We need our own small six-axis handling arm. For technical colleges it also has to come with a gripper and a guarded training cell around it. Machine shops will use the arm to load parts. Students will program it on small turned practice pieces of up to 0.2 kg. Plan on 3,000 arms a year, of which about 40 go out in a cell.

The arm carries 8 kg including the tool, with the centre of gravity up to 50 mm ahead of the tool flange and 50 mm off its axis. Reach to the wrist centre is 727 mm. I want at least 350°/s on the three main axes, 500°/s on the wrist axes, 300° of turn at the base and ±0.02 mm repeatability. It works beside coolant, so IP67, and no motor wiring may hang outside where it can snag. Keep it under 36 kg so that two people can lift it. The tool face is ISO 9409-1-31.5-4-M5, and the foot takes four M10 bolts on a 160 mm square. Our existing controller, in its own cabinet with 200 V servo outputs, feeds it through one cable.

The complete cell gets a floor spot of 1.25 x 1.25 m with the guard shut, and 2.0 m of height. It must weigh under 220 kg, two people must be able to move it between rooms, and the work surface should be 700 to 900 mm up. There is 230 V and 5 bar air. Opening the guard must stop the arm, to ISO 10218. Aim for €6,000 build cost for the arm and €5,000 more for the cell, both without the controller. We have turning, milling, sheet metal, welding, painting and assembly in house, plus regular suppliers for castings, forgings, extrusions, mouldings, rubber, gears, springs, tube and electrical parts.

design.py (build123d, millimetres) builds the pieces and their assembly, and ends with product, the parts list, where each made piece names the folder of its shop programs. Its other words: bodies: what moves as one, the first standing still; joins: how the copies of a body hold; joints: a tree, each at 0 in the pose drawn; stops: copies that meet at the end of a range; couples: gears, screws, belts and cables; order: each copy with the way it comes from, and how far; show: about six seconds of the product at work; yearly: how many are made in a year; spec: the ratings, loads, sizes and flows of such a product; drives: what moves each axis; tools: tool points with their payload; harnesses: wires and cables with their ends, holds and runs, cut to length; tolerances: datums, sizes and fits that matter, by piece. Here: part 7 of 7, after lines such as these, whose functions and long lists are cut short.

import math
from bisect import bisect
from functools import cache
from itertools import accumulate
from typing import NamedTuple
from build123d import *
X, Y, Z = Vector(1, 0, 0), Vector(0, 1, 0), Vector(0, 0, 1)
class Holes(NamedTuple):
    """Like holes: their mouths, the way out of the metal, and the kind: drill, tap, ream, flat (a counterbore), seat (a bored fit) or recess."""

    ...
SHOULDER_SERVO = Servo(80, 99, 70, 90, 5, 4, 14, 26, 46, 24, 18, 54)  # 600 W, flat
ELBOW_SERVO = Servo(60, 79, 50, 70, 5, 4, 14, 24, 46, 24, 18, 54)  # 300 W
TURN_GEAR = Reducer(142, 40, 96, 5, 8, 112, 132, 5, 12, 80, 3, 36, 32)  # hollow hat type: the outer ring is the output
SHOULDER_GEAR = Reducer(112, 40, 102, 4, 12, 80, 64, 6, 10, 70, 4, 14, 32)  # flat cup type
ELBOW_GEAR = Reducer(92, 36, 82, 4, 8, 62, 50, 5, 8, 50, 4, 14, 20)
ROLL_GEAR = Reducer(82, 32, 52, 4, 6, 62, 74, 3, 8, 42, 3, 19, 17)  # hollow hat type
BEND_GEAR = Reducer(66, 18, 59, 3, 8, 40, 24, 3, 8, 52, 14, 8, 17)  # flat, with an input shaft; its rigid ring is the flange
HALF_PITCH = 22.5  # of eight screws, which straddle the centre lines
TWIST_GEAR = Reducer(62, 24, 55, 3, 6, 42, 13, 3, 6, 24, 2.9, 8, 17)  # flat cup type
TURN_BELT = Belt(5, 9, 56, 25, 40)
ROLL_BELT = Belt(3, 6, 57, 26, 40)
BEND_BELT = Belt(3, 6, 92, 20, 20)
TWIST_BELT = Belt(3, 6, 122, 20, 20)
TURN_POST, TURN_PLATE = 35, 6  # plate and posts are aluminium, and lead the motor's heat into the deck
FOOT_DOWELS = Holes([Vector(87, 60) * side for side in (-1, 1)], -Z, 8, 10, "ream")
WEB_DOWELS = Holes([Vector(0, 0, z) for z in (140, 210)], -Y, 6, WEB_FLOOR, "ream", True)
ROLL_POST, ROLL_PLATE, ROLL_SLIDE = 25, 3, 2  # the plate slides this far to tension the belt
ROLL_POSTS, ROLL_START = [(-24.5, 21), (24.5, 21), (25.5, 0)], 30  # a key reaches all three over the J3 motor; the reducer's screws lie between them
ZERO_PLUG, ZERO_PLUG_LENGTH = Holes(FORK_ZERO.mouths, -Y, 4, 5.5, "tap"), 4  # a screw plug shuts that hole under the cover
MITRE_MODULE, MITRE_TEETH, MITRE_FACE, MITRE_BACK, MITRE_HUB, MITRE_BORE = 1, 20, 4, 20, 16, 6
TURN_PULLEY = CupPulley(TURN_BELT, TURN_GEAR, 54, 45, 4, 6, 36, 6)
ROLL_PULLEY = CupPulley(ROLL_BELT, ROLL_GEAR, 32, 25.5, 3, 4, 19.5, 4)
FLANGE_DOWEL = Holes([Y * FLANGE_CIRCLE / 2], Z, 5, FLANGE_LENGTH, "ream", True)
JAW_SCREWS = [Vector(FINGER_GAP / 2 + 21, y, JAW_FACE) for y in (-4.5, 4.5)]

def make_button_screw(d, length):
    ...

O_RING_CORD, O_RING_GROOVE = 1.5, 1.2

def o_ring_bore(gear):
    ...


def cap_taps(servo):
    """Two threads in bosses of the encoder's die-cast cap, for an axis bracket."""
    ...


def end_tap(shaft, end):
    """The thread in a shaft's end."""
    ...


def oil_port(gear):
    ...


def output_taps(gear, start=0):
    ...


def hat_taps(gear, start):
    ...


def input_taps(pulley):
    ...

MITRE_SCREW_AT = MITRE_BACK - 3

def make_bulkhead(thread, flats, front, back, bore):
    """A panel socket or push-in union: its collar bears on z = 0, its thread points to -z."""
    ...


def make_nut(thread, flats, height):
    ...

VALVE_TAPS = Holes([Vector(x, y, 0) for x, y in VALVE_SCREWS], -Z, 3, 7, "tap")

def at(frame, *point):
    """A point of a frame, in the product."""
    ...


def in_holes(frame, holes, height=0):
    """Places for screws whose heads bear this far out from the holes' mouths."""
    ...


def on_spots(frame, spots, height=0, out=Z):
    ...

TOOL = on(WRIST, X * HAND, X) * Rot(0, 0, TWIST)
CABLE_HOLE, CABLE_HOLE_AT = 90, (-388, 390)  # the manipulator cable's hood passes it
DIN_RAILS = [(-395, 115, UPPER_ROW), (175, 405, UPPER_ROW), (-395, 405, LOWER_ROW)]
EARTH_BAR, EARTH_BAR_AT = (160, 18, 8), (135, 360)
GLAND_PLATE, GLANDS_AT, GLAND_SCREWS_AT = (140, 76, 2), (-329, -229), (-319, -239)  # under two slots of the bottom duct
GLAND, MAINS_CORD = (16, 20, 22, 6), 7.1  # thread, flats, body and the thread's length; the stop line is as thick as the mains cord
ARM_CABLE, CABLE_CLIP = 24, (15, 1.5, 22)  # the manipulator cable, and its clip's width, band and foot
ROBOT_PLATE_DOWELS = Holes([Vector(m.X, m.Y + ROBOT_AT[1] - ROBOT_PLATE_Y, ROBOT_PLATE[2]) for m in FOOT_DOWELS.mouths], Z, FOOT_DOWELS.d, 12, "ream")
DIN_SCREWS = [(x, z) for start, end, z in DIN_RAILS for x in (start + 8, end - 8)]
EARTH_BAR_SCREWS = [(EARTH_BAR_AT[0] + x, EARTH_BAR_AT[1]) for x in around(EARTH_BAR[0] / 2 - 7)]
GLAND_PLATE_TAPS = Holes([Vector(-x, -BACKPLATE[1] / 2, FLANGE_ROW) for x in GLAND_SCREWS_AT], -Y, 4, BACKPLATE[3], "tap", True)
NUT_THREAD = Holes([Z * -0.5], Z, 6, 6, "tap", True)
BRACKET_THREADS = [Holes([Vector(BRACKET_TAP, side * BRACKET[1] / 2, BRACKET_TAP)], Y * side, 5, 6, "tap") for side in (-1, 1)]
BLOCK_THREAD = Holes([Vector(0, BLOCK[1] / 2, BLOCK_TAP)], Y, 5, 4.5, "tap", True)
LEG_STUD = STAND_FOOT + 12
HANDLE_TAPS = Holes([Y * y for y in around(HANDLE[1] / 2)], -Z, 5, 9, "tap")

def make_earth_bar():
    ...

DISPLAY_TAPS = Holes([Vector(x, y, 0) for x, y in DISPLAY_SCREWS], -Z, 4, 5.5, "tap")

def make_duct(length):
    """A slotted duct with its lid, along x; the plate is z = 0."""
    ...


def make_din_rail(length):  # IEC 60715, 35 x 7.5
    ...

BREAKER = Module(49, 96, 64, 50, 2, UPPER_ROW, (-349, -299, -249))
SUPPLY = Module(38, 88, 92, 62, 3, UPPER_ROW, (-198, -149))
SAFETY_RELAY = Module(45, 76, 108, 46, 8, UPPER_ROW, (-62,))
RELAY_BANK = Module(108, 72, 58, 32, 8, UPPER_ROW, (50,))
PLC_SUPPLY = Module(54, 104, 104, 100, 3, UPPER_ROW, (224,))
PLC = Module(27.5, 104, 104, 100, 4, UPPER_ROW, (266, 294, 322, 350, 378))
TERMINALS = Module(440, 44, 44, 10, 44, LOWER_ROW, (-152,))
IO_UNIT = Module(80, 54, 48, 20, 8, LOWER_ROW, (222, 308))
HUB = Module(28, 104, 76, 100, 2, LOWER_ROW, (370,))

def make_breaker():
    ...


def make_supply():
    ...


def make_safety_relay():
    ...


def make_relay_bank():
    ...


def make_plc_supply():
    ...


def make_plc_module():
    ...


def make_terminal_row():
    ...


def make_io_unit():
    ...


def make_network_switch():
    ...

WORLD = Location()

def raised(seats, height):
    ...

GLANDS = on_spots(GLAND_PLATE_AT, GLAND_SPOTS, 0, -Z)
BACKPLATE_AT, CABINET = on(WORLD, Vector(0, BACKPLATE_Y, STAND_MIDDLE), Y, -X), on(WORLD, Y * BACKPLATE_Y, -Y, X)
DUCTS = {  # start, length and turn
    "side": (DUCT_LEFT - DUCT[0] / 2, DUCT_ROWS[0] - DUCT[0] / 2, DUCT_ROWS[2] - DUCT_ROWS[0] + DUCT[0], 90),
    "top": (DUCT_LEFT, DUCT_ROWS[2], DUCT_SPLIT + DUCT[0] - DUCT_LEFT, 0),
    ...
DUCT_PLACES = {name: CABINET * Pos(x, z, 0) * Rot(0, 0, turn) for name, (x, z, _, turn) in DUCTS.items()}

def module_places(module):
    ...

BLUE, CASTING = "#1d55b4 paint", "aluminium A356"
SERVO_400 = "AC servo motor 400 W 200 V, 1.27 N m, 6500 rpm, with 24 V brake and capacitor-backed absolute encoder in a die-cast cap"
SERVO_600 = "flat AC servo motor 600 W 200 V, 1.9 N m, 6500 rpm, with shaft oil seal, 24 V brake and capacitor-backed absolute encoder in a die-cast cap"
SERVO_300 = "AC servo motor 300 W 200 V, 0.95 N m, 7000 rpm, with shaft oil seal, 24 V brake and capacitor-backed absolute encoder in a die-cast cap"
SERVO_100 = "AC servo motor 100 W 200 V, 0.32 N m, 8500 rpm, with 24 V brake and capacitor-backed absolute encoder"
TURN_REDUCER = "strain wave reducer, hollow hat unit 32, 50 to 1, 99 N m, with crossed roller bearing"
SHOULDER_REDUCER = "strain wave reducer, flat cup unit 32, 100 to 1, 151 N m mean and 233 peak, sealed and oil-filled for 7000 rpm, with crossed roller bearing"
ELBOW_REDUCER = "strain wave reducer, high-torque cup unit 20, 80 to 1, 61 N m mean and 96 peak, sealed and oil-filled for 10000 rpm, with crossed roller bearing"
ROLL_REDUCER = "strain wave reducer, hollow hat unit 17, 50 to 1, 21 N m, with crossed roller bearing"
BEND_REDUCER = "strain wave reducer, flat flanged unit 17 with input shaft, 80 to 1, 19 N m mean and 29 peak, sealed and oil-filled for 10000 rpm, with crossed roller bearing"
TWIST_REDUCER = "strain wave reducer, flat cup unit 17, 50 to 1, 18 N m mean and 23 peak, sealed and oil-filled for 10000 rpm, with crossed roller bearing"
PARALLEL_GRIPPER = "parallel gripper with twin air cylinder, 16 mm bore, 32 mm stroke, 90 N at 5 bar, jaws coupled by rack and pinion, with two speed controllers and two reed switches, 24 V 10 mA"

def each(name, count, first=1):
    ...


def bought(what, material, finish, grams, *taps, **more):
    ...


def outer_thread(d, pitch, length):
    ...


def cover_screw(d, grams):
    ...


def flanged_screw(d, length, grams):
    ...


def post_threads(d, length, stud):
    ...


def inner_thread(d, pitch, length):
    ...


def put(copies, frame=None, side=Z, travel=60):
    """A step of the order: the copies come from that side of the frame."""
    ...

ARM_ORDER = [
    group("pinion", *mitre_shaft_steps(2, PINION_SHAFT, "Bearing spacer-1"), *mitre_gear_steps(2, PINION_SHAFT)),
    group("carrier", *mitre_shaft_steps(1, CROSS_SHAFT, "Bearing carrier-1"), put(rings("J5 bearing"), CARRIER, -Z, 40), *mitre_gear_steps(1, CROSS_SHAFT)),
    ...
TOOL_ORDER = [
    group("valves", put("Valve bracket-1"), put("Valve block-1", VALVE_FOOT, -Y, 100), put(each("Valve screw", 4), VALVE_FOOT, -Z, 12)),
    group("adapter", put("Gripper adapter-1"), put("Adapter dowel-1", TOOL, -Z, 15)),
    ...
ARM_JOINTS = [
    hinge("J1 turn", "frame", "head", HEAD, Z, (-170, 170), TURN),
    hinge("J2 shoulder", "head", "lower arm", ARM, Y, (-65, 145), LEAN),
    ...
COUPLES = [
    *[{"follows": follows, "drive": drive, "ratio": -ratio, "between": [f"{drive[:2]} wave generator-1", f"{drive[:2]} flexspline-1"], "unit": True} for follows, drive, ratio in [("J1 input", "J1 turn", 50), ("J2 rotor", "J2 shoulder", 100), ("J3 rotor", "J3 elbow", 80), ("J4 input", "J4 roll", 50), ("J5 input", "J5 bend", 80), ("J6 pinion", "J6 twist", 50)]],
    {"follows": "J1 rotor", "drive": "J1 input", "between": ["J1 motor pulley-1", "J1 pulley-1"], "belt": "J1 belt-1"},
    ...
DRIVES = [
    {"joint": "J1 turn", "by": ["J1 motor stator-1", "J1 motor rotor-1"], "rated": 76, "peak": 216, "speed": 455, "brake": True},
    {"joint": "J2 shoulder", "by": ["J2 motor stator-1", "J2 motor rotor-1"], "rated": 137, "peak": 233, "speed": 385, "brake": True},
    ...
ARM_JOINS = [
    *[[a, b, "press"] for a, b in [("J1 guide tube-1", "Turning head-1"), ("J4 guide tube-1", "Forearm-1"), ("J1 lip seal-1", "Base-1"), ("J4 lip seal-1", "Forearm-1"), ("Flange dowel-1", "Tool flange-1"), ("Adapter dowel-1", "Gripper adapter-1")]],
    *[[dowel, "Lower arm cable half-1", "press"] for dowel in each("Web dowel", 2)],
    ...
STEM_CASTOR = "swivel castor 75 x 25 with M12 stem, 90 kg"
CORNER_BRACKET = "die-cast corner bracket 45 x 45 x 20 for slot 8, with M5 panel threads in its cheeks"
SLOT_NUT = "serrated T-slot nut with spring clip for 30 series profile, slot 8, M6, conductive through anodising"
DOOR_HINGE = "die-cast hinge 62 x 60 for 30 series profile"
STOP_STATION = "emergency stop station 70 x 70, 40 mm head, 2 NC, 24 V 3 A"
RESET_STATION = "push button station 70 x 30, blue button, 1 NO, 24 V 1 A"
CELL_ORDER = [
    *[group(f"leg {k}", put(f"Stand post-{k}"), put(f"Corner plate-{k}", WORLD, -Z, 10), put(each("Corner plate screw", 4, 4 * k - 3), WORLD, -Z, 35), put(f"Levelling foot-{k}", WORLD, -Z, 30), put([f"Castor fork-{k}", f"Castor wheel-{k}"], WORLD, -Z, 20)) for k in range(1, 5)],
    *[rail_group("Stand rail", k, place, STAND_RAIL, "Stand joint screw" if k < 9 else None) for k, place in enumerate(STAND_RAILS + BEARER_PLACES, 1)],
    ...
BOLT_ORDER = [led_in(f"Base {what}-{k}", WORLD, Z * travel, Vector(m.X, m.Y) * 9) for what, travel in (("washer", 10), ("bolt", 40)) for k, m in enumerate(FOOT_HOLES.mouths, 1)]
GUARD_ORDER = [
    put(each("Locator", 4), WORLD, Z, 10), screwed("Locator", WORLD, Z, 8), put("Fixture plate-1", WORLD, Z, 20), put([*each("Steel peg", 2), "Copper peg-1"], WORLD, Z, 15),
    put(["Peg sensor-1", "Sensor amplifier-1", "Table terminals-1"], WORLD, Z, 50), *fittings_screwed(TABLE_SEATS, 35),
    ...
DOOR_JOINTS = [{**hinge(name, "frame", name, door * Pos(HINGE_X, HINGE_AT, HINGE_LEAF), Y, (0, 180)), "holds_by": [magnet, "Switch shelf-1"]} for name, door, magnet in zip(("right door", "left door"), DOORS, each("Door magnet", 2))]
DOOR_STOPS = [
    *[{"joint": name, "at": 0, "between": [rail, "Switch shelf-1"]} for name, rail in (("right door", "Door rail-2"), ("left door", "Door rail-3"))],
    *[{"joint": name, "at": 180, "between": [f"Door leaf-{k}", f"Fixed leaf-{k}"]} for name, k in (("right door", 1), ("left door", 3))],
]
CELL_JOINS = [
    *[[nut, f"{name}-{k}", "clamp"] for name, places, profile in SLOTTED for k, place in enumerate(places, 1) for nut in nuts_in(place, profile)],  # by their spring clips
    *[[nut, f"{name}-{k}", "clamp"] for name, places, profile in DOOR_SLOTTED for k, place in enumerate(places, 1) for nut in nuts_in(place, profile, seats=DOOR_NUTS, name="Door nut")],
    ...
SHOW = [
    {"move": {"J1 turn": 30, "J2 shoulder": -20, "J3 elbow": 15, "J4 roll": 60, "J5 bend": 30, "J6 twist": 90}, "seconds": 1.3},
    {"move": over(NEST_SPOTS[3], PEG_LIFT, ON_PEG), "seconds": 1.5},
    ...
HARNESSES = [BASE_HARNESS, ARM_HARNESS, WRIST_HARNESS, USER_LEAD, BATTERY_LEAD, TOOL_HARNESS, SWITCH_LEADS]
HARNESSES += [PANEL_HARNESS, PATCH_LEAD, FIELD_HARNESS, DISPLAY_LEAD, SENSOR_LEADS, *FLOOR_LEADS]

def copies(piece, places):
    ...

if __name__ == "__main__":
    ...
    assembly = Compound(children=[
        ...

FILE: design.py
        *copies(make_button_screw(4, 6), in_holes(BACKPLATE_AT, GLAND_PLATE_TAPS, GLAND_PLATE[2])),  # Gland plate screw
        *copies(make_bulkhead(*GLAND, MAINS_CORD), GLANDS),  # Cable gland
        *copies(make_nut(*GLAND[:2], 3), raised(GLANDS, -GLAND_PLATE[2] - 3)),  # Gland nut
        DUCT_PLACES["side"] * make_duct(DUCTS["side"][2]),  # Side duct-1
        DUCT_PLACES["top"] * make_duct(DUCTS["top"][2]),  # Top duct-1
        DUCT_PLACES["short"] * make_duct(DUCTS["short"][2]),  # Short duct-1
        *copies(make_duct(DUCTS["middle"][2]), (DUCT_PLACES["middle"], DUCT_PLACES["bottom"])),  # Long duct
        CABINET * Pos(DIN_RAILS[0][0], DIN_RAILS[0][2], 0) * make_din_rail(DIN_RAILS[0][1] - DIN_RAILS[0][0]),  # Upper rail-1
        CABINET * Pos(DIN_RAILS[1][0], DIN_RAILS[1][2], 0) * make_din_rail(DIN_RAILS[1][1] - DIN_RAILS[1][0]),  # PLC rail-1
        CABINET * Pos(DIN_RAILS[2][0], DIN_RAILS[2][2], 0) * make_din_rail(DIN_RAILS[2][1] - DIN_RAILS[2][0]),  # Lower rail-1
        *copies(make_button_screw(4, 6), on_spots(CABINET, DIN_SCREWS, 1)),  # Rail screw
        CABINET * Pos(EARTH_BAR_AT) * make_earth_bar(),  # Earth bar-1
        *copies(make_button_screw(4, 12), on_spots(CABINET, EARTH_BAR_SCREWS, EARTH_BAR[2])),  # Earth bar screw
        *copies(make_breaker(), module_places(BREAKER)),  # Breaker
        *copies(make_supply(), module_places(SUPPLY)),  # Power supply
        *copies(make_safety_relay(), module_places(SAFETY_RELAY)),  # Safety relay
        *copies(make_relay_bank(), module_places(RELAY_BANK)),  # Relay bank
        *copies(make_plc_supply(), module_places(PLC_SUPPLY)),  # PLC supply
        *copies(make_plc_module(), module_places(PLC)),  # PLC module
        *copies(make_terminal_row(), module_places(TERMINALS)),  # Terminal row
        *copies(make_io_unit(), module_places(IO_UNIT)),  # IO unit
        *copies(make_network_switch(), module_places(HUB)),  # Network switch
    ])

product = {
    "name": "Six-axis handling arm in its training cell",
    "yearly": 3000,  # arms a year; few of them go into a cell, which is therefore cut from stock profile and sheet
    "pieces": {
        # base and J1
        "Base": {"folder": "base", "material": CASTING, "finish": BLUE},
        "J1 reducer housing": bought(TURN_REDUCER, "alloy steel", "grey steel", 1050, hat_taps(TURN_GEAR, HALF_PITCH)),
        "J1 crossed rollers": bought(TURN_REDUCER, "bearing steel", "bright steel", 150),
        "J1 flexspline": bought(TURN_REDUCER, "alloy steel", "bright steel", 1500),
        "J1 wave generator": bought(TURN_REDUCER, "alloy steel", "bright steel", 380, input_taps(TURN_PULLEY)),
        "J1 pulley": {"folder": "j1_pulley", "material": "aluminium 6061-T6", "finish": "aluminium"},
        "J1 lip seal": bought("rotary shaft seal 142 x 152 x 6", "rubber NBR", "black rubber", 18),
        "J1 deck screw": {"bought": "ISO4762 M5x25"},
        "J1 ring screw": {"bought": "ISO4762 M5x30"},
        "Stop dog": {"folder": "stop_dog", "material": "steel C45", "finish": "blackened steel"},
        "Stop dog screw": {"bought": "ISO4762 M5x35"},
        "Stop ring": {"folder": "stop_ring", "material": "steel C45", "finish": "blackened steel"},
        "Tolerance ring": bought("tolerance ring 144 x 146 x 10, waved strip, slips at 600 N m", "spring steel", "bright steel", 18),
        "J1 pulley screw": {"bought": "ISO4762 M4x12"},
        "J1 motor plate": {"folder": "j1_motor_plate", "material": "aluminium 5052-H32", "finish": "aluminium"},
        "J1 spacer": bought("hexagon spacer stud M5 x 35, 12 across flats, male and female", "aluminium", "aluminium", 12, threads=post_threads(5, TURN_POST, 10)),
        "J1 plate screw": {"bought": "ISO4762 M5x16"},
        "J1 motor stator": bought(SERVO_400, "steel", "black paint", 800),
        "J1 motor brake": bought(SERVO_400, "steel", "grey steel", 330),
        "J1 motor encoder": bought(SERVO_400, "aluminium", "black paint", 70),
        "J1 motor rotor": bought(SERVO_400, "steel", "bright steel", 250),
        "J1 motor screw": {"bought": "ISO4762 M5x12"},
        "J1 motor pulley": bought(f"timing pulley HTD {TURN_BELT.pitch}M, {TURN_BELT.driver} teeth, bore 14", "aluminium", "aluminium", 32, Holes([X * 17], X, 4, 10, "tap")),
        "J1 set screw": {"bought": "ISO4026 M4x10"},
        "J1 belt": bought(f"timing belt HTD {TURN_BELT.pitch}M, {TURN_BELT.width} wide, endless, {TURN_BELT.teeth} teeth", "rubber", "black rubber", 10, flexible=True),
        "Long tie bracket": {"folder": "long_tie_bracket", "material": "steel DC01", "finish": "zinc steel"},
        "Tie bracket": {"folder": "tie_bracket", "material": "steel DC01", "finish": "zinc steel"},
        "Base tie screw": {"bought": "ISO4762 M3x8"},
        "Bottom plate": {"folder": "bottom_plate", "material": "steel DC01", "finish": "zinc steel"},
        "Bottom screw": {"bought": "ISO7380 M4x8"},
        # connector plate and encoder battery
        "Connector gasket": {"folder": "connector_gasket", "material": "rubber NBR", "finish": "black rubber"},
        "Connector plate": {"folder": "connector_plate", "material": "steel DC01", "finish": "zinc steel"},
        "Connector plate screw": {"bought": "ISO7380 M4x10"},
        "Robot socket": bought("heavy-duty bulkhead housing 10B with modular insert, 72 contacts, 250 V 10 A", "aluminium", "#9a9a98 paint", 190),
        "Robot plug": bought("heavy-duty hood 10B with modular insert and M40 clamp gland, 72 contacts, 250 V 10 A", "aluminium", "#9a9a98 paint", 380),
        "Robot socket screw": {"bought": "ISO4762 M4x12"},
        "Robot socket nut": {"bought": "ISO4032 M4"},
        "User socket": bought("M12 panel socket, 4 poles, A-coded, 60 V 4 A, with M16 thread", "brass", "nickel", 18, threads=[outer_thread(16, 1.5, 10)]),
        "User socket nut": bought("panel nut M16 x 1.5", "brass", "nickel", 2.8, threads=[inner_thread(16, 1.5, 3)]),
        "Air union": bought("push-in bulkhead union for 4 mm hose, M12 x 1", "brass", "nickel", 12, threads=[outer_thread(12, 1, 10)]),
        "Air union nut": bought("panel nut M12 x 1", "brass", "nickel", 1.4, threads=[inner_thread(12, 1, 3)]),
        "Battery board": {"folder": "battery_board", "material": "FR4", "finish": "green plastic"},
        "Board spacer": bought("spacer sleeve 3.2 x 6 x 3.5", "PA6", "white plastic", 0.1),
        "Board screw": {"bought": "ISO7380 M3x8"},
        "Encoder battery": bought("lithium cell ER14250, 3.6 V 1.2 Ah, with lead and JST PH plug", "steel", "#6a4a9a plastic", 10),
        "Battery clip": bought("nylon P-clip 14.5", "PA6", "white plastic", 1),
        "Battery clip screw": {"bought": "ISO7380 M3x5"},
        # turning head and J2
        "Turning head": {"folder": "turning_head", "material": CASTING, "finish": BLUE},
        "J1 guide tube": {"folder": "j1_guide_tube", "material": "aluminium 6061-T6", "finish": "aluminium"},
        "Head tie screw": {"bought": "ISO4762 M3x10"},
        "Head cover": {"folder": "head_cover", "material": "steel DC01", "finish": BLUE},
        "Head cover screw": {"bought": "ISO7380 M4x8"},
        "J2 reducer housing": bought(SHOULDER_REDUCER, "alloy steel", "grey steel", 1300),
        "J2 crossed rollers": bought(SHOULDER_REDUCER, "bearing steel", "bright steel", 70),
        "J2 oil seal": bought(SHOULDER_REDUCER, "rubber NBR", "black rubber", 3),
        "J2 flexspline": bought(SHOULDER_REDUCER, "alloy steel", "bright steel", 800, output_taps(SHOULDER_GEAR), oil_port(SHOULDER_GEAR)),
        "J2 wave generator": bought(SHOULDER_REDUCER, "alloy steel", "bright steel", 200),
        "J2 O-ring": {"bought": f"ORING {o_ring_bore(SHOULDER_GEAR)}x{O_RING_CORD}"},
        "Motor key": bought("parallel key DIN 6885 A 5 x 5 x 12", "steel", "bright steel", 2.1),
        "Hub screw": {"bought": "ISO4762 M5x12"},
        "Oil plug": bought("sealing screw plug M12 x 10 with hexagon socket", "steel", "zinc steel", 7, threads=[outer_thread(12, 1.75, 10)]),
        "J2 housing screw": {"bought": "ISO4762 M4x20"},
        "J2 motor stator": bought(SERVO_600, "steel", "black paint", 1250),
        "J2 motor brake": bought(SERVO_600, "steel", "grey steel", 520),
        "J2 motor encoder": bought(SERVO_600, "aluminium", "black paint", 70, cap_taps(SHOULDER_SERVO)),

        "J2 motor rotor": bought(SERVO_600, "steel", "bright steel", 380, end_tap(SHOULDER_SERVO.shaft, SHOULDER_SERVO.shaft_length)),
        "J2 motor screw": {"bought": "ISO4762 M5x14"},
        "Axis bracket": {"folder": "axis_bracket", "material": "steel DC01", "finish": "zinc steel"},
        "Axis bracket screw": {"bought": "ISO7380 M3x6"},
        "J2 bearing inner ring": bought("thin section ball bearing 6816-2RS, 80 x 100 x 10", "bearing steel", "bright steel", 75),
        "J2 bearing outer ring": bought("thin section ball bearing 6816-2RS, 80 x 100 x 10", "bearing steel", "bright steel", 75),
        # lower arm
        "Lower arm drive half": {"folder": "drive_half", "material": CASTING, "finish": BLUE},
        "Lower arm cable half": {"folder": "cable_half", "material": CASTING, "finish": BLUE},
        "J2 output screw": {"bought": "ISO4762 M6x16"},
        "J3 output screw": {"bought": "ISO4762 M5x14"},
        "Web dowel": {"bought": "ISO2338 6x16"},
        "Web screw": {"bought": "ISO4762 M6x20"},
        "Tie bar": {"folder": "tie_bar", "material": "steel DC01", "finish": "zinc steel"},
        "Tie bar screw": {"bought": "ISO7380 M3x6"},
        "Earth washer": bought("serrated lock washer DIN 6798 A 4.3", "spring steel", "zinc steel", 0.2),
        "Earth screw": {"bought": "ISO7380 M4x6"},
        "Arm cover": {"folder": "arm_cover", "material": "PC-ABS", "finish": BLUE},
        "Arm cover screw": cover_screw(4, 2.2),
        # elbow housing, J3 and J4
        "Elbow housing": {"folder": "elbow_housing", "material": CASTING, "finish": BLUE},
        "J3 reducer housing": bought(ELBOW_REDUCER, "alloy steel", "grey steel", 800),
        "J3 crossed rollers": bought(ELBOW_REDUCER, "bearing steel", "bright steel", 35),
        "J3 oil seal": bought(ELBOW_REDUCER, "rubber NBR", "black rubber", 3),
        "J3 flexspline": bought(ELBOW_REDUCER, "alloy steel", "bright steel", 420, output_taps(ELBOW_GEAR), oil_port(ELBOW_GEAR)),
        "J3 wave generator": bought(ELBOW_REDUCER, "alloy steel", "bright steel", 110),
        "J3 O-ring": {"bought": f"ORING {o_ring_bore(ELBOW_GEAR)}x{O_RING_CORD}"},
        "J3 housing screw": {"bought": "ISO4762 M4x20"},
        "J3 motor stator": bought(SERVO_300, "steel", "black paint", 630),
        "J3 motor brake": bought(SERVO_300, "steel", "grey steel", 300),
        "J3 motor encoder": bought(SERVO_300, "aluminium", "black paint", 70, cap_taps(ELBOW_SERVO)),
        "J3 motor rotor": bought(SERVO_300, "steel", "bright steel", 200, end_tap(ELBOW_SERVO.shaft, ELBOW_SERVO.shaft_length)),
        "J3 motor screw": {"bought": "ISO4762 M5x14"},
        "J3 bearing inner ring": bought("thin section ball bearing 6813-2RS, 65 x 85 x 10", "bearing steel", "bright steel", 63),
        "J3 bearing outer ring": bought("thin section ball bearing 6813-2RS, 65 x 85 x 10", "bearing steel", "bright steel", 63),
        "J4 reducer housing": bought(ROLL_REDUCER, "alloy steel", "grey steel", 280, hat_taps(ROLL_GEAR, ROLL_START)),
        "J4 crossed rollers": bought(ROLL_REDUCER, "bearing steel", "bright steel", 25),
        "J4 flexspline": bought(ROLL_REDUCER, "alloy steel", "bright steel", 480),
        "J4 wave generator": bought(ROLL_REDUCER, "alloy steel", "bright steel", 110, input_taps(ROLL_PULLEY)),
        "J4 pulley": {"folder": "j4_pulley", "material": "aluminium 6061-T6", "finish": "aluminium"},
        "J4 deck screw": {"bought": "ISO4762 M4x14"},
        "J4 ring screw": {"bought": "ISO4762 M3x25"},
        "J4 pulley screw": {"bought": "ISO4762 M3x10"},
        "J4 motor plate": {"folder": "j4_motor_plate", "material": "mild steel S235", "finish": "zinc steel"},
        "J4 spacer": bought("hexagon spacer stud M4 x 25, 7 across flats, male and female", "steel", "zinc steel", 8, threads=post_threads(4, ROLL_POST, 7)),
        "J4 plate screw": {"bought": "ISO7380 M4x10"},
        "Elbow tie screw": {"bought": "ISO7380 M3x5"},
        "Wrist motor stator": bought(SERVO_100, "steel", "black paint", 300),
        "Wrist motor brake": bought(SERVO_100, "steel", "grey steel", 140),
        "Wrist motor encoder": bought(SERVO_100, "PBT", "black plastic", 35),
        "Wrist motor rotor": bought(SERVO_100, "steel", "bright steel", 75),
        "J4 motor screw": {"bought": "ISO4762 M4x10"},
        "Wrist motor screw": {"bought": "ISO4762 M4x12"},
        "Wrist motor nut": {"bought": "ISO4032 M4"},
        "J4 motor pulley": bought(f"timing pulley HTD {ROLL_BELT.pitch}M, {ROLL_BELT.driver} teeth, bore 8", "aluminium", "aluminium", 9, Holes([X * 8], X, 3, 4, "tap")),
        "Pulley set screw": {"bought": "ISO4026 M3x4"},
        "J4 belt": bought(f"timing belt HTD {ROLL_BELT.pitch}M, {ROLL_BELT.width} wide, endless, {ROLL_BELT.teeth} teeth", "rubber", "black rubber", 3, flexible=True),
        "Elbow cover": {"folder": "elbow_cover", "material": "PC-ABS", "finish": BLUE},
        "Elbow cover screw": cover_screw(4, 2.2),
        # forearm and J5
        "Forearm": {"folder": "forearm", "material": CASTING, "finish": BLUE},
        "J4 lip seal": bought("rotary shaft seal 84 x 94 x 5", "rubber NBR", "black rubber", 9),
        "J4 guide tube": {"folder": "j4_guide_tube", "material": "aluminium 6061-T6", "finish": "aluminium"},
        "Forearm tie screw": {"bought": "ISO4762 M3x8"},
        "Wrist motor plate": {"folder": "wrist_motor_plate", "material": "steel DC01", "finish": "zinc steel"},
        "Wrist plate screw": {"bought": "ISO4762 M3x8"},
        "Tension pin": {"bought": "ISO2338 4x18"},
        "Tension screw": {"bought": "ISO4762 M3x10"},
        "Wrist pulley": bought(f"timing pulley HTD {BEND_BELT.pitch}M, {BEND_BELT.driver} teeth, bore 8", "aluminium", "aluminium", 5, Holes([X * 8], X, 3, 4, "tap")),
        "J5 belt": bought(f"timing belt HTD {BEND_BELT.pitch}M, {BEND_BELT.width} wide, endless, {BEND_BELT.teeth} teeth", "rubber", "black rubber", 4, flexible=True),
        "J6 belt": bought(f"timing belt HTD {TWIST_BELT.pitch}M, {TWIST_BELT.width} wide, endless, {TWIST_BELT.teeth} teeth", "rubber", "black rubber", 5, flexible=True),
        "J5 reducer housing": bought(BEND_REDUCER, "alloy steel", "grey steel", 175),
        "J5 crossed rollers": bought(BEND_REDUCER, "bearing steel", "bright steel", 8),
        "J5 oil seal": bought(BEND_REDUCER, "rubber NBR", "black rubber", 1),
        "J5 dowel": {"bought": "ISO2338 4x12"},
        "J5 flexspline": bought(BEND_REDUCER, "alloy steel", "bright steel", 150, output_taps(BEND_GEAR, HALF_PITCH)),
        "J5 wave generator": bought(BEND_REDUCER, "alloy steel", "bright steel", 55),
        "J5 housing screw": {"bought": "ISO4762 M3x6"},
        "Zero plug": bought("sealing screw plug M4 x 4 with hexagon socket, precoated with thread lock and sealant", "steel", "zinc steel", 0.3, threads=[outer_thread(4, 0.7, ZERO_PLUG_LENGTH)]),
        "Forearm cover": {"folder": "forearm_cover", "material": "PC-ABS", "finish": BLUE},
        "Forearm cover screw": cover_screw(3, 1.2),
        "Blank plate": {"folder": "blank_plate", "material": "steel DC01", "finish": "zinc steel"},
        "Blank plate screw": {"bought": "ISO7380 M3x6"},
        # wrist and J6
        "Wrist body": {"folder": "wrist_body", "material": CASTING, "finish": BLUE},
        "J5 output screw": {"bought": "ISO4762 M3x10"},
        "Bearing carrier": {"folder": "bearing_carrier", "material": "aluminium 6061-T6", "finish": "aluminium"},
        "Carrier screw": {"bought": "ISO4762 M3x16"},
        "J5 bearing inner ring": bought("thin section ball bearing 6809-2RS, 45 x 58 x 7", "bearing steel", "bright steel", 20),
        "J5 bearing outer ring": bought("thin section ball bearing 6809-2RS, 45 x 58 x 7", "bearing steel", "bright steel", 20),
        "Mitre shaft": {"folder": "mitre_shaft", "material": "steel C45", "finish": "blackened steel"},
        "Shaft bearing inner ring": bought("ball bearing 6901-2RS, 12 x 24 x 6", "bearing steel", "bright steel", 5.5),
        "Shaft bearing outer ring": bought("ball bearing 6901-2RS, 12 x 24 x 6", "bearing steel", "bright steel", 5.5),
        "Shaft circlip": bought("external circlip DIN 471 12 x 1", "spring steel", "blackened steel", 0.5, flexible=True),
        "Bearing spacer": bought("outer ring spacer 21 x 23.9 x 7 for bearing 6901", "steel", "bright steel", 5.6),
        "Mitre gear": bought("hardened mitre gear, module 1, 20 teeth, bore 6", "alloy steel", "blackened steel", 17, Holes([Vector(MITRE_HUB / 2, 0, MITRE_SCREW_AT)], X, 3, 5, "tap")),
        "Gear set screw": {"bought": "ISO4026 M3x5"},
        "J6 reducer housing": bought(TWIST_REDUCER, "alloy steel", BLUE, 250),
        "J6 crossed rollers": bought(TWIST_REDUCER, "bearing steel", "bright steel", 9),
        "J6 oil seal": bought(TWIST_REDUCER, "rubber NBR", "black rubber", 3),
        "J6 flexspline": bought(TWIST_REDUCER, "alloy steel", "bright steel", 140, output_taps(TWIST_GEAR), oil_port(TWIST_GEAR)),
        "J6 wave generator": bought(TWIST_REDUCER, "alloy steel", "bright steel", 35),
        "J6 O-ring": {"bought": f"ORING {o_ring_bore(TWIST_GEAR)}x{O_RING_CORD}"},
        "J6 hub screw": {"bought": "ISO4762 M3x8"},
        "J6 oil plug": bought("sealing screw plug M8 x 6 with hexagon socket", "steel", "zinc steel", 2, threads=[outer_thread(8, 1.25, 6)]),
        "Grease plug": bought("sealing screw plug M6 x 5 with hexagon socket", "steel", "zinc steel", 0.9, threads=[outer_thread(6, 1, 5)]),
        "J6 housing screw": {"bought": "ISO4762 M3x18"},
        "Tool flange": {"folder": "tool_flange", "material": "steel C45", "finish": "nickel"},
        "Flange dowel": {"bought": "ISO2338 5x10"},
        "Flange screw": {"bought": "ISO4762 M3x8"},
        # gripper
        "Gripper adapter": {"folder": "gripper_adapter", "material": "aluminium 6061-T6", "finish": "aluminium"},
        "Adapter dowel": {"bought": "ISO2338 5x12"},
        "Adapter screw": {"bought": "ISO4762 M5x16"},
        "Gripper body": bought(PARALLEL_GRIPPER, "aluminium", "aluminium", 360),
        "Gripper jaw": bought(PARALLEL_GRIPPER, "stainless steel", "bright steel", 43, Holes(JAW_SCREWS, Z, 3, 7, "tap")),
        "Jaw switch": bought(PARALLEL_GRIPPER, "PBT", "black plastic", 4),
        "Gripper screw": {"bought": "ISO4762 M4x35"},
        "Finger": {"folder": "finger", "material": "aluminium 6061-T6", "finish": "aluminium"},
        "Finger dowel": {"bought": "ISO2338 3x10"},
        "Conduit holder": {"folder": "conduit_holder", "material": "stainless steel 304", "finish": "bright steel"},
        "Conduit holder screw": {"bought": "ISO7380 M3x6", "finish": "zinc steel"},
        "Finger screw": {"bought": "ISO4762 M3x12"},
        "Valve bracket": {"folder": "valve_bracket", "material": "steel DC01", "finish": "black paint"},
        "Valve bracket screw": {"bought": "ISO7380 M5x10", "finish": "blackened steel"},
        "Valve block": bought("manifold of three 10 mm 5/2 valves with two solenoids each, 24 V 0.4 W; one works the gripper, and two are spare and plugged", "aluminium", "#c9c5ba plastic", 260, VALVE_TAPS),
        "Valve screw": {"bought": "ISO7380 M3x8"},
        "User plug": bought("angled M12 plug, 4 poles, A-coded, 60 V 4 A", "TPU", "black plastic", 14),
        "Hose elbow": bought("plug-in elbow for 4 mm hose, 4 mm stem", "PBT", "#d8d8d2 plastic", 1.5),
        # stand
        "Stand post": {"folder": "stand_post", "material": "aluminium 6063-T6", "finish": "aluminium"},
        "Stand rail": {"folder": "stand_rail", "material": "aluminium 6063-T6", "finish": "aluminium"},
        "Stand joint screw": {"bought": "ISO7380 M8x20"},
        "Corner plate": {"folder": "corner_plate", "material": "mild steel S235", "finish": "nickel"},
        "Corner plate screw": {"bought": "ISO4762 M8x30"},
        "Levelling foot": bought("levelling foot M16 x 120, base 58, 500 kg", "steel", "zinc steel", 480, threads=[{**outer_thread(16, 2, 0), "from": [0, 0, 50], "to": [0, 0, LEG_STUD]}]),
        "Castor fork": bought(STEM_CASTOR, "steel", "zinc steel", 330, threads=[outer_thread(12, 1.75, -12)]),
        "Castor wheel": bought(STEM_CASTOR, "PA6", "black plastic", 90),
        "Corner bracket": bought(CORNER_BRACKET, "aluminium", "#8e9194 paint", 34, *BRACKET_THREADS),
        "Brace": bought("diagonal strut for 30 series profile, 240 x 240, with end feet", "aluminium", "aluminium", 380),
        "Stand panel": {"folder": "stand_panel", "material": "PC", "finish": "#6d7176 plastic"},
        "Front pane": {"folder": "front_pane", "material": "PC", "finish": "clear"},
        "Panel block": bought("panel mounting block for slot 8, M5", "aluminium", "aluminium", 26, BLOCK_THREAD),
        "Block screw": flanged_screw(5, 10, 2.3),
        "Slot nut": bought(SLOT_NUT, "mild steel", "zinc steel", 6, NUT_THREAD),
        "Fitting screw": {"bought": "ISO7380 M6x12"},
        "Bond washer": bought("serrated lock washer DIN 6798 A 6.4", "spring steel", "zinc steel", 0.4),
        "Bond screw": {"bought": "ISO7380 M6x8"},
        "Cable clip": bought(f"rubber-lined steel P-clip {ARM_CABLE}, 15 wide, for M6", "steel", "zinc steel", 19),
        "Cable clip screw": {"bought": "ISO7380 M6x10"},
        # table
        "Table plank": {"folder": "table_plank", "material": "aluminium 6063-T6", "finish": "aluminium"},
        "Cable plank": {"folder": "cable_plank", "material": "aluminium 6063-T6", "finish": "aluminium"},
        "Cable bush": bought(f"open snap-in bush for a {CABLE_HOLE} mm hole, 18 long", "PA6", "black plastic", 12),
        "Plank screw": {"bought": "ISO10642 M6x25"},
        "Robot plate": {"folder": "robot_plate", "material": "aluminium 6061-T6", "finish": "aluminium"},
        "Robot plate screw": {"bought": "ISO4762 M6x20"},
        "Base washer": {"bought": "ISO7089 M10"},
        "Base dowel": {"bought": "ISO2338 8x20"},
        "Base diamond pin": bought("diamond locating pin 8 x 20, hardened, shank 8 m6", "steel", "bright steel", 6),
        "Base bolt": {"bought": "ISO4762 M10x35"},
        "Fixture plate": {"folder": "fixture_plate", "material": "aluminium 5052-H32", "finish": "aluminium"},
        "Locator": {"folder": "locator", "material": "acetal (POM)", "finish": "#2f6fd8 plastic"},
        "Locator screw": flanged_screw(6, 20, 5.3),
        "Steel peg": {"folder": "steel_peg", "material": "stainless steel 303", "finish": "bright steel"},
        "Copper peg": {"folder": "copper_peg", "material": "copper", "finish": "copper"},
        "Peg sensor": bought("photoelectric proximity sensor, block type, with background suppression, range 10 to 80 mm, 24 V 30 mA, with lead", "PBT", "#d9772b plastic", 18),
        "Sensor amplifier": bought("photoelectric sensor with built-in amplifier, display and background suppression, range 10 to 80 mm, 24 V 30 mA, with lead", "PBT", "black plastic", 24),
        "Table terminals": bought("barrier terminal strip, 8 ways, 250 V 15 A", "PBT", "black plastic", 55),
        # guard
        "Guard post": {"folder": "guard_post", "material": "aluminium 6063-T6", "finish": "aluminium"},
        "Guard sill": {"folder": "guard_sill", "material": "aluminium 6063-T6", "finish": "aluminium"},
        "Sill joint screw": {"bought": "ISO7380 M8x20"},
        "Guard washer": {"bought": "ISO7089 M6"},
        "Guard bolt": {"bought": "ISO4762 M6x30"},
        "Guard rail": {"folder": "guard_rail", "material": "aluminium 6063-T6", "finish": "aluminium"},
        "Guard joint screw": {"bought": "ISO7380 M8x20"},
        "End cap": bought("end cap for 30 x 30 profile", "PA6", "black plastic", 3.3),
        "Inset pane": {"folder": "inset_pane", "material": "PC", "finish": "clear"},
        "Right pane": {"folder": "right_pane", "material": "PC", "finish": "clear"},
        "Roof": {"folder": "roof", "material": "PC", "finish": "clear"},
        "Pane screw": flanged_screw(6, 12, 3.9),
        "Roof screw": flanged_screw(6, 10, 3.6),
        "Display": bought("13.3 inch touch operator panel for a 262 x 172 cut-out, with Ethernet port, 24 V 12 W", "ABS", "black plastic", 1100, DISPLAY_TAPS),
        "Display screw": flanged_screw(4, 10, 1.4),
        "Stop box": bought(STOP_STATION, "PC", "#d8d0bc plastic", 170),
        "Stop button": bought(STOP_STATION, "PC", "#d5281e plastic", 25),
        "Reset box": bought(RESET_STATION, "PC", "#d8d0bc plastic", 50),
        "Reset button": bought(RESET_STATION, "PC", "#2f6fd8 plastic", 4),
        "Switch shelf": {"folder": "switch_shelf", "material": "steel DC01", "finish": "zinc steel"},
        "Shelf screw": {"bought": "ISO7380 M6x10"},
        "Door switch": bought("key-operated safety interlock switch 31 x 30 x 96, 2 NC with direct opening, 24 V 1 A, with gland", "PBT", "black plastic", 96),
        "Switch screw": {"bought": "ISO4762 M4x30"},
        # doors
        "Door stile": {"folder": "door_stile", "material": "aluminium 6063-T6", "finish": "aluminium"},
        "Door rail": {"folder": "door_rail", "material": "aluminium 6063-T6", "finish": "aluminium"},
        "Door bracket": bought(CORNER_BRACKET, "aluminium", "#8e9194 paint", 34, *BRACKET_THREADS),
        "Door nut": bought(SLOT_NUT, "mild steel", "zinc steel", 6, NUT_THREAD),
        "Door screw": {"bought": "ISO7380 M6x12"},
        "Door pane": {"folder": "door_pane", "material": "PC", "finish": "clear"},
        "Door pane screw": flanged_screw(6, 16, 4.6),
        "Sill stop": {"folder": "sill_stop", "material": "steel DC01", "finish": "zinc steel"},
        "Sill stop screw": {"bought": "ISO7380 M6x10"},
        "Handle": bought("angled pull handle, 14 round, 110 between M5 threads", "stainless steel", "brushed steel", 240, HANDLE_TAPS),
        "Handle screw": flanged_screw(5, 16, 3),
        "Key spacer": {"folder": "key_spacer", "material": "aluminium 6061-T6", "finish": "#6f757d paint"},
        "Switch key": bought("straight operating key for safety interlock switch", "stainless steel", "bright steel", 21),
        "Key screw": {"bought": "ISO4762 M6x20", "finish": "blackened steel"},
        "Door magnet": bought("ferrite channel magnet 40 x 8 x 9, 10 N on 2 mm steel", "steel", "nickel", 17),
        "Fixed leaf": bought(DOOR_HINGE, "zinc", "nickel", 115),
        "Door leaf": bought(DOOR_HINGE, "zinc", "nickel", 88),
        "Hinge screw": {"bought": "ISO10642 M6x16"},
        # control panel
        "Backplate": {"folder": "backplate", "material": "steel DC01", "finish": "#e9e6cf paint"},
        "Gland plate": {"folder": "gland_plate", "material": "steel DC01", "finish": "zinc steel"},
        "Gland plate screw": {"bought": "ISO7380 M4x6"},
        "Cable gland": bought("cable gland M16 x 1.5 with strain relief, for 5 to 9 mm", "brass", "nickel", 30, threads=[outer_thread(16, 1.5, GLAND[3])]),
        "Gland nut": bought("gland lock nut M16 x 1.5", "brass", "nickel", 3.5, threads=[inner_thread(16, 1.5, 3)]),
        "Side duct": bought(f"self-adhesive slotted wiring duct 40 x 60 with lid, {DUCTS['side'][2]} long", "PVC", "#8a8d92 plastic", 150),
        "Top duct": bought(f"self-adhesive slotted wiring duct 40 x 60 with lid, {DUCTS['top'][2]} long", "PVC", "#8a8d92 plastic", 195),
        "Short duct": bought(f"self-adhesive slotted wiring duct 40 x 60 with lid, {DUCTS['short'][2]} long", "PVC", "#8a8d92 plastic", 55),
        "Long duct": bought(f"self-adhesive slotted wiring duct 40 x 60 with lid, {DUCTS['middle'][2]} long", "PVC", "#8a8d92 plastic", 285),
        "Upper rail": bought(f"top hat rail 35 x 7.5, {DIN_RAILS[0][1] - DIN_RAILS[0][0]} long", "steel", "zinc steel", 190),
        "PLC rail": bought(f"top hat rail 35 x 7.5, {DIN_RAILS[1][1] - DIN_RAILS[1][0]} long", "steel", "zinc steel", 86),
        "Lower rail": bought(f"top hat rail 35 x 7.5, {DIN_RAILS[2][1] - DIN_RAILS[2][0]} long", "steel", "zinc steel", 300),
        "Rail screw": {"bought": "ISO7380 M4x6"},
        "Earth bar": bought("earth bar, 12 ways", "brass", "nickel", 185),
        "Earth bar screw": {"bought": "ISO7380 M4x12"},
        "Breaker": bought("circuit breaker with 30 mA residual-current trip, 2 poles, 230 V 6 A", "PC", "#deded8 plastic", 300),
        "Power supply": bought("rail power supply 230 V to 24 V 2.5 A, 60 W", "PC", "#a9a596 plastic", 260),
        "Safety relay": bought("safety relay, two channels, monitored manual reset, 3 NO, 24 V 2 W", "PC", "#c8352b plastic", 210),
        "Relay bank": bought("relay module, 8 relays, 24 V 4 W", "PC", "#1c1c1e plastic", 260),
        "PLC supply": bought("PLC power module 230 V 30 W", "PC", "#c23a30 plastic", 400),
        "PLC module": bought("PLC module on a shared bus (processor, network, input, output)", "PC", "#1c1c1e plastic", 170),
        "Terminal row": bought("row of 44 screw terminals, 600 V 15 A", "PC", "#1c1c1e plastic", 620),
        "IO unit": bought("isolating interface terminal unit between PLC and field, 4 points, 24 V 1 W", "PC", "#2a2a2c plastic", 130),
        "Network switch": bought("Ethernet switch, 4 ports, 24 V 3 W", "PC", "#1c1c1e plastic", 190),
    },
    "bodies": {
        "frame": [],
        "head": ["J1 flexspline-1", *each("J1 ring screw", 8), "Stop dog-1", *each("Stop dog screw", 4), "Long tie bracket-1", "Turning head-1", "J1 guide tube-1", *each("Head tie screw", 2), "Head cover-1",
            *each("Head cover screw", 4), "J2 reducer housing-1", "J2 crossed rollers-1", "J2 oil seal-1", "J2 O-ring-1", *each("J2 housing screw", 12), "J2 motor stator-1",
            "J2 motor brake-1", "J2 motor encoder-1", *each("J2 motor screw", 4), "Axis bracket-1", *each("Axis bracket screw", 2), "J2 bearing outer ring-1"],
        "J1 input": ["J1 wave generator-1", "J1 pulley-1", *each("J1 pulley screw", 6)],
        "J1 rotor": ["J1 motor rotor-1", "J1 motor pulley-1", "J1 set screw-1"],
        "elbow": ["Long tie bracket-2", "User socket-2", "User socket nut-2", *each("Air union", 2, 3), *each("Air union nut", 2, 3), "Axis bracket-2", *each("Axis bracket screw", 2, 3),
            "Elbow housing-1", "J3 reducer housing-1", "J3 crossed rollers-1", "J3 oil seal-1", "J3 O-ring-1", *each("J3 housing screw", 8), "J3 motor stator-1", "J3 motor brake-1",
            "J3 motor encoder-1", *each("J3 motor screw", 4), "J3 bearing outer ring-1", "J4 reducer housing-1", "J4 crossed rollers-1", *each("J4 deck screw", 6), "J4 motor plate-1",
            *each("J4 spacer", 3), *each("J4 plate screw", 3), *each("Elbow tie screw", 2), "Wrist motor stator-1", "Wrist motor brake-1", "Wrist motor encoder-1",
            *each("J4 motor screw", 2), "J4 belt-1", "Elbow cover-1", *each("Elbow cover screw", 4), "Valve bracket-1", *each("Valve bracket screw", 2), "Valve block-1", *each("Valve screw", 4), "User plug-2", *each("Hose elbow", 2)],
        "forearm": ["J5 oil seal-1", "Conduit holder-1", *each("Conduit holder screw", 2),
            "Tie bracket-2", "J4 flexspline-1", *each("J4 ring screw", 8), *each("Wrist motor stator", 2, 2), *each("Wrist motor brake", 2, 2), *each("Wrist motor encoder", 2, 2),
            *each("Wrist motor screw", 4), *each("Wrist motor nut", 4), "Forearm-1", "J4 lip seal-1", "J4 guide tube-1", *each("Forearm tie screw", 2), *each("Wrist motor plate", 2),
            *each("Wrist plate screw", 6), *each("Tension pin", 2), *each("Tension screw", 2), "J5 belt-1", "J6 belt-1", "J5 reducer housing-1", "J5 crossed rollers-1",
            *each("J5 housing screw", 8), "Zero plug-1", *each("Forearm cover", 2), *each("Forearm cover screw", 20), "Blank plate-1", *each("Blank plate screw", 4), "J5 bearing outer ring-1"],
        "lower arm": [*each("Oil plug", 2), "Earth washer-1", "Earth screw-1",
            "J2 flexspline-1", "J2 bearing inner ring-1", "Lower arm drive half-1", "Lower arm cable half-1", *each("J2 output screw", 10), *each("J3 output screw", 8),
            *each("Web dowel", 2), *each("Web screw", 6), *each("Tie bar", 2), *each("Tie bar screw", 4), *each("Arm cover", 2), *each("Arm cover screw", 24), "J3 flexspline-1",
            "J3 bearing inner ring-1"],
        "J2 rotor": ["J2 wave generator-1", "J2 motor rotor-1", "Motor key-1", "Hub screw-1"],
        "J3 rotor": ["J3 wave generator-1", "J3 motor rotor-1", "Motor key-2", "Hub screw-2"],
        "J4 input": ["J4 wave generator-1", "J4 pulley-1", *each("J4 pulley screw", 4)],
        "J4 rotor": ["Wrist motor rotor-1", "J4 motor pulley-1", "Pulley set screw-1"],
        "J5 rotor": ["Wrist motor rotor-2", "Pulley set screw-2", "Wrist pulley-1"],
        "J6 rotor": ["Wrist motor rotor-3", "Pulley set screw-3", "Wrist pulley-2"],
        "J5 input": ["Pulley set screw-4", "Wrist pulley-3", "J5 wave generator-1"],
        "J6 cross shaft": ["Pulley set screw-5", "Wrist pulley-4", "Mitre shaft-1", *each("Shaft bearing inner ring", 2), "Shaft circlip-1", "Mitre gear-1", "Gear set screw-1"],
        "wrist": ["J5 flexspline-1", *each("J5 dowel", 2), "Grease plug-1", "Bearing spacer-1", "Wrist body-1", *each("J5 output screw", 8), "Bearing carrier-1", *each("Carrier screw", 4), "J5 bearing inner ring-1",
            *each("Shaft bearing outer ring", 4), "J6 reducer housing-1", "J6 crossed rollers-1", "J6 oil seal-1", "J6 O-ring-1", *each("J6 housing screw", 6)],
        "J6 pinion": ["Mitre shaft-2", *each("Shaft bearing inner ring", 2, 3), "Shaft circlip-2", "Mitre gear-2", "Gear set screw-2", "J6 wave generator-1", "J6 hub screw-1"],
        "flange": ["J6 flexspline-1", "J6 oil plug-1", *each("Jaw switch", 2), "Tool flange-1", "Flange dowel-1", *each("Flange screw", 6), "Gripper adapter-1", "Adapter dowel-1", *each("Adapter screw", 4), "Gripper body-1",
            *each("Gripper screw", 4)],
        "left jaw": ["Gripper jaw-1", "Finger-1", *each("Finger screw", 2), *each("Finger dowel", 2)],
        "right jaw": ["Gripper jaw-2", "Finger-2", *each("Finger screw", 2, 3), *each("Finger dowel", 2, 3)],
        "right door": [*each("End cap", 4, 5), *each("Door pane screw", 6), "Door magnet-3", "Door stile-1", *each("Door rail", 2), *each("Door bracket", 2), *each("Door nut", 16),
            *each("Door screw", 4), "Door pane-1", "Handle-1", *each("Handle screw", 2), "Key spacer-1", "Switch key-1", *each("Key screw", 2), "Door magnet-1", *each("Door leaf", 2), *each("Hinge screw", 4, 9)],
        "left door": [*each("End cap", 4, 9), *each("Door pane screw", 6, 7), "Door magnet-4", "Door stile-2", *each("Door rail", 2, 3), *each("Door bracket", 2, 3),
            *each("Door nut", 16, 17), *each("Door screw", 4, 5), "Door pane-2", "Handle-2", *each("Handle screw", 2, 3), "Key spacer-2", "Switch key-2", *each("Key screw", 2, 3), "Door magnet-2",
            *each("Door leaf", 2, 3), *each("Hinge screw", 4, 13)],
    },
    "joins": ARM_JOINS + CELL_JOINS,
    "joints": ARM_JOINTS + DOOR_JOINTS,
    "stops": DOOR_STOPS,
    "couples": COUPLES,
    "drives": DRIVES,
    "tools": [{"on": "Tool flange-1", "at": at(TOOL, 0, 0, 0), "payload_kg": 8}],
    "order": [*ARM_ORDER, *CELL_ORDER, put("@arm", WORLD, Z, 30), *BOLT_ORDER, *TOOL_ORDER, *GUARD_ORDER],
    "harnesses": HARNESSES,
    "tolerances": {
        name: {"features": [{"at": list(mouth - holes.out * 3), "size": "H7", "position": zone} for mouth in holes.mouths]}
        for name, holes, zone in (("Base", FOOT_DOWELS, 0.03), ("Robot plate", ROBOT_PLATE_DOWELS, 0.03), ("Tool flange", FLANGE_DOWEL, 0.02), ("Lower arm drive half", WEB_DOWELS, 0.02), ("Lower arm cable half", WEB_DOWELS, 0.02))
    },
    "show": SHOW,
    "spec": {
        "grams": 178000,  # the arm's 32 kg, and an estimate for tool and cell
        "volts": 230,
        "mates": [["Tool flange-1", "PCD 31.5"], ["Base-1", "holes 160"]],
    },
}
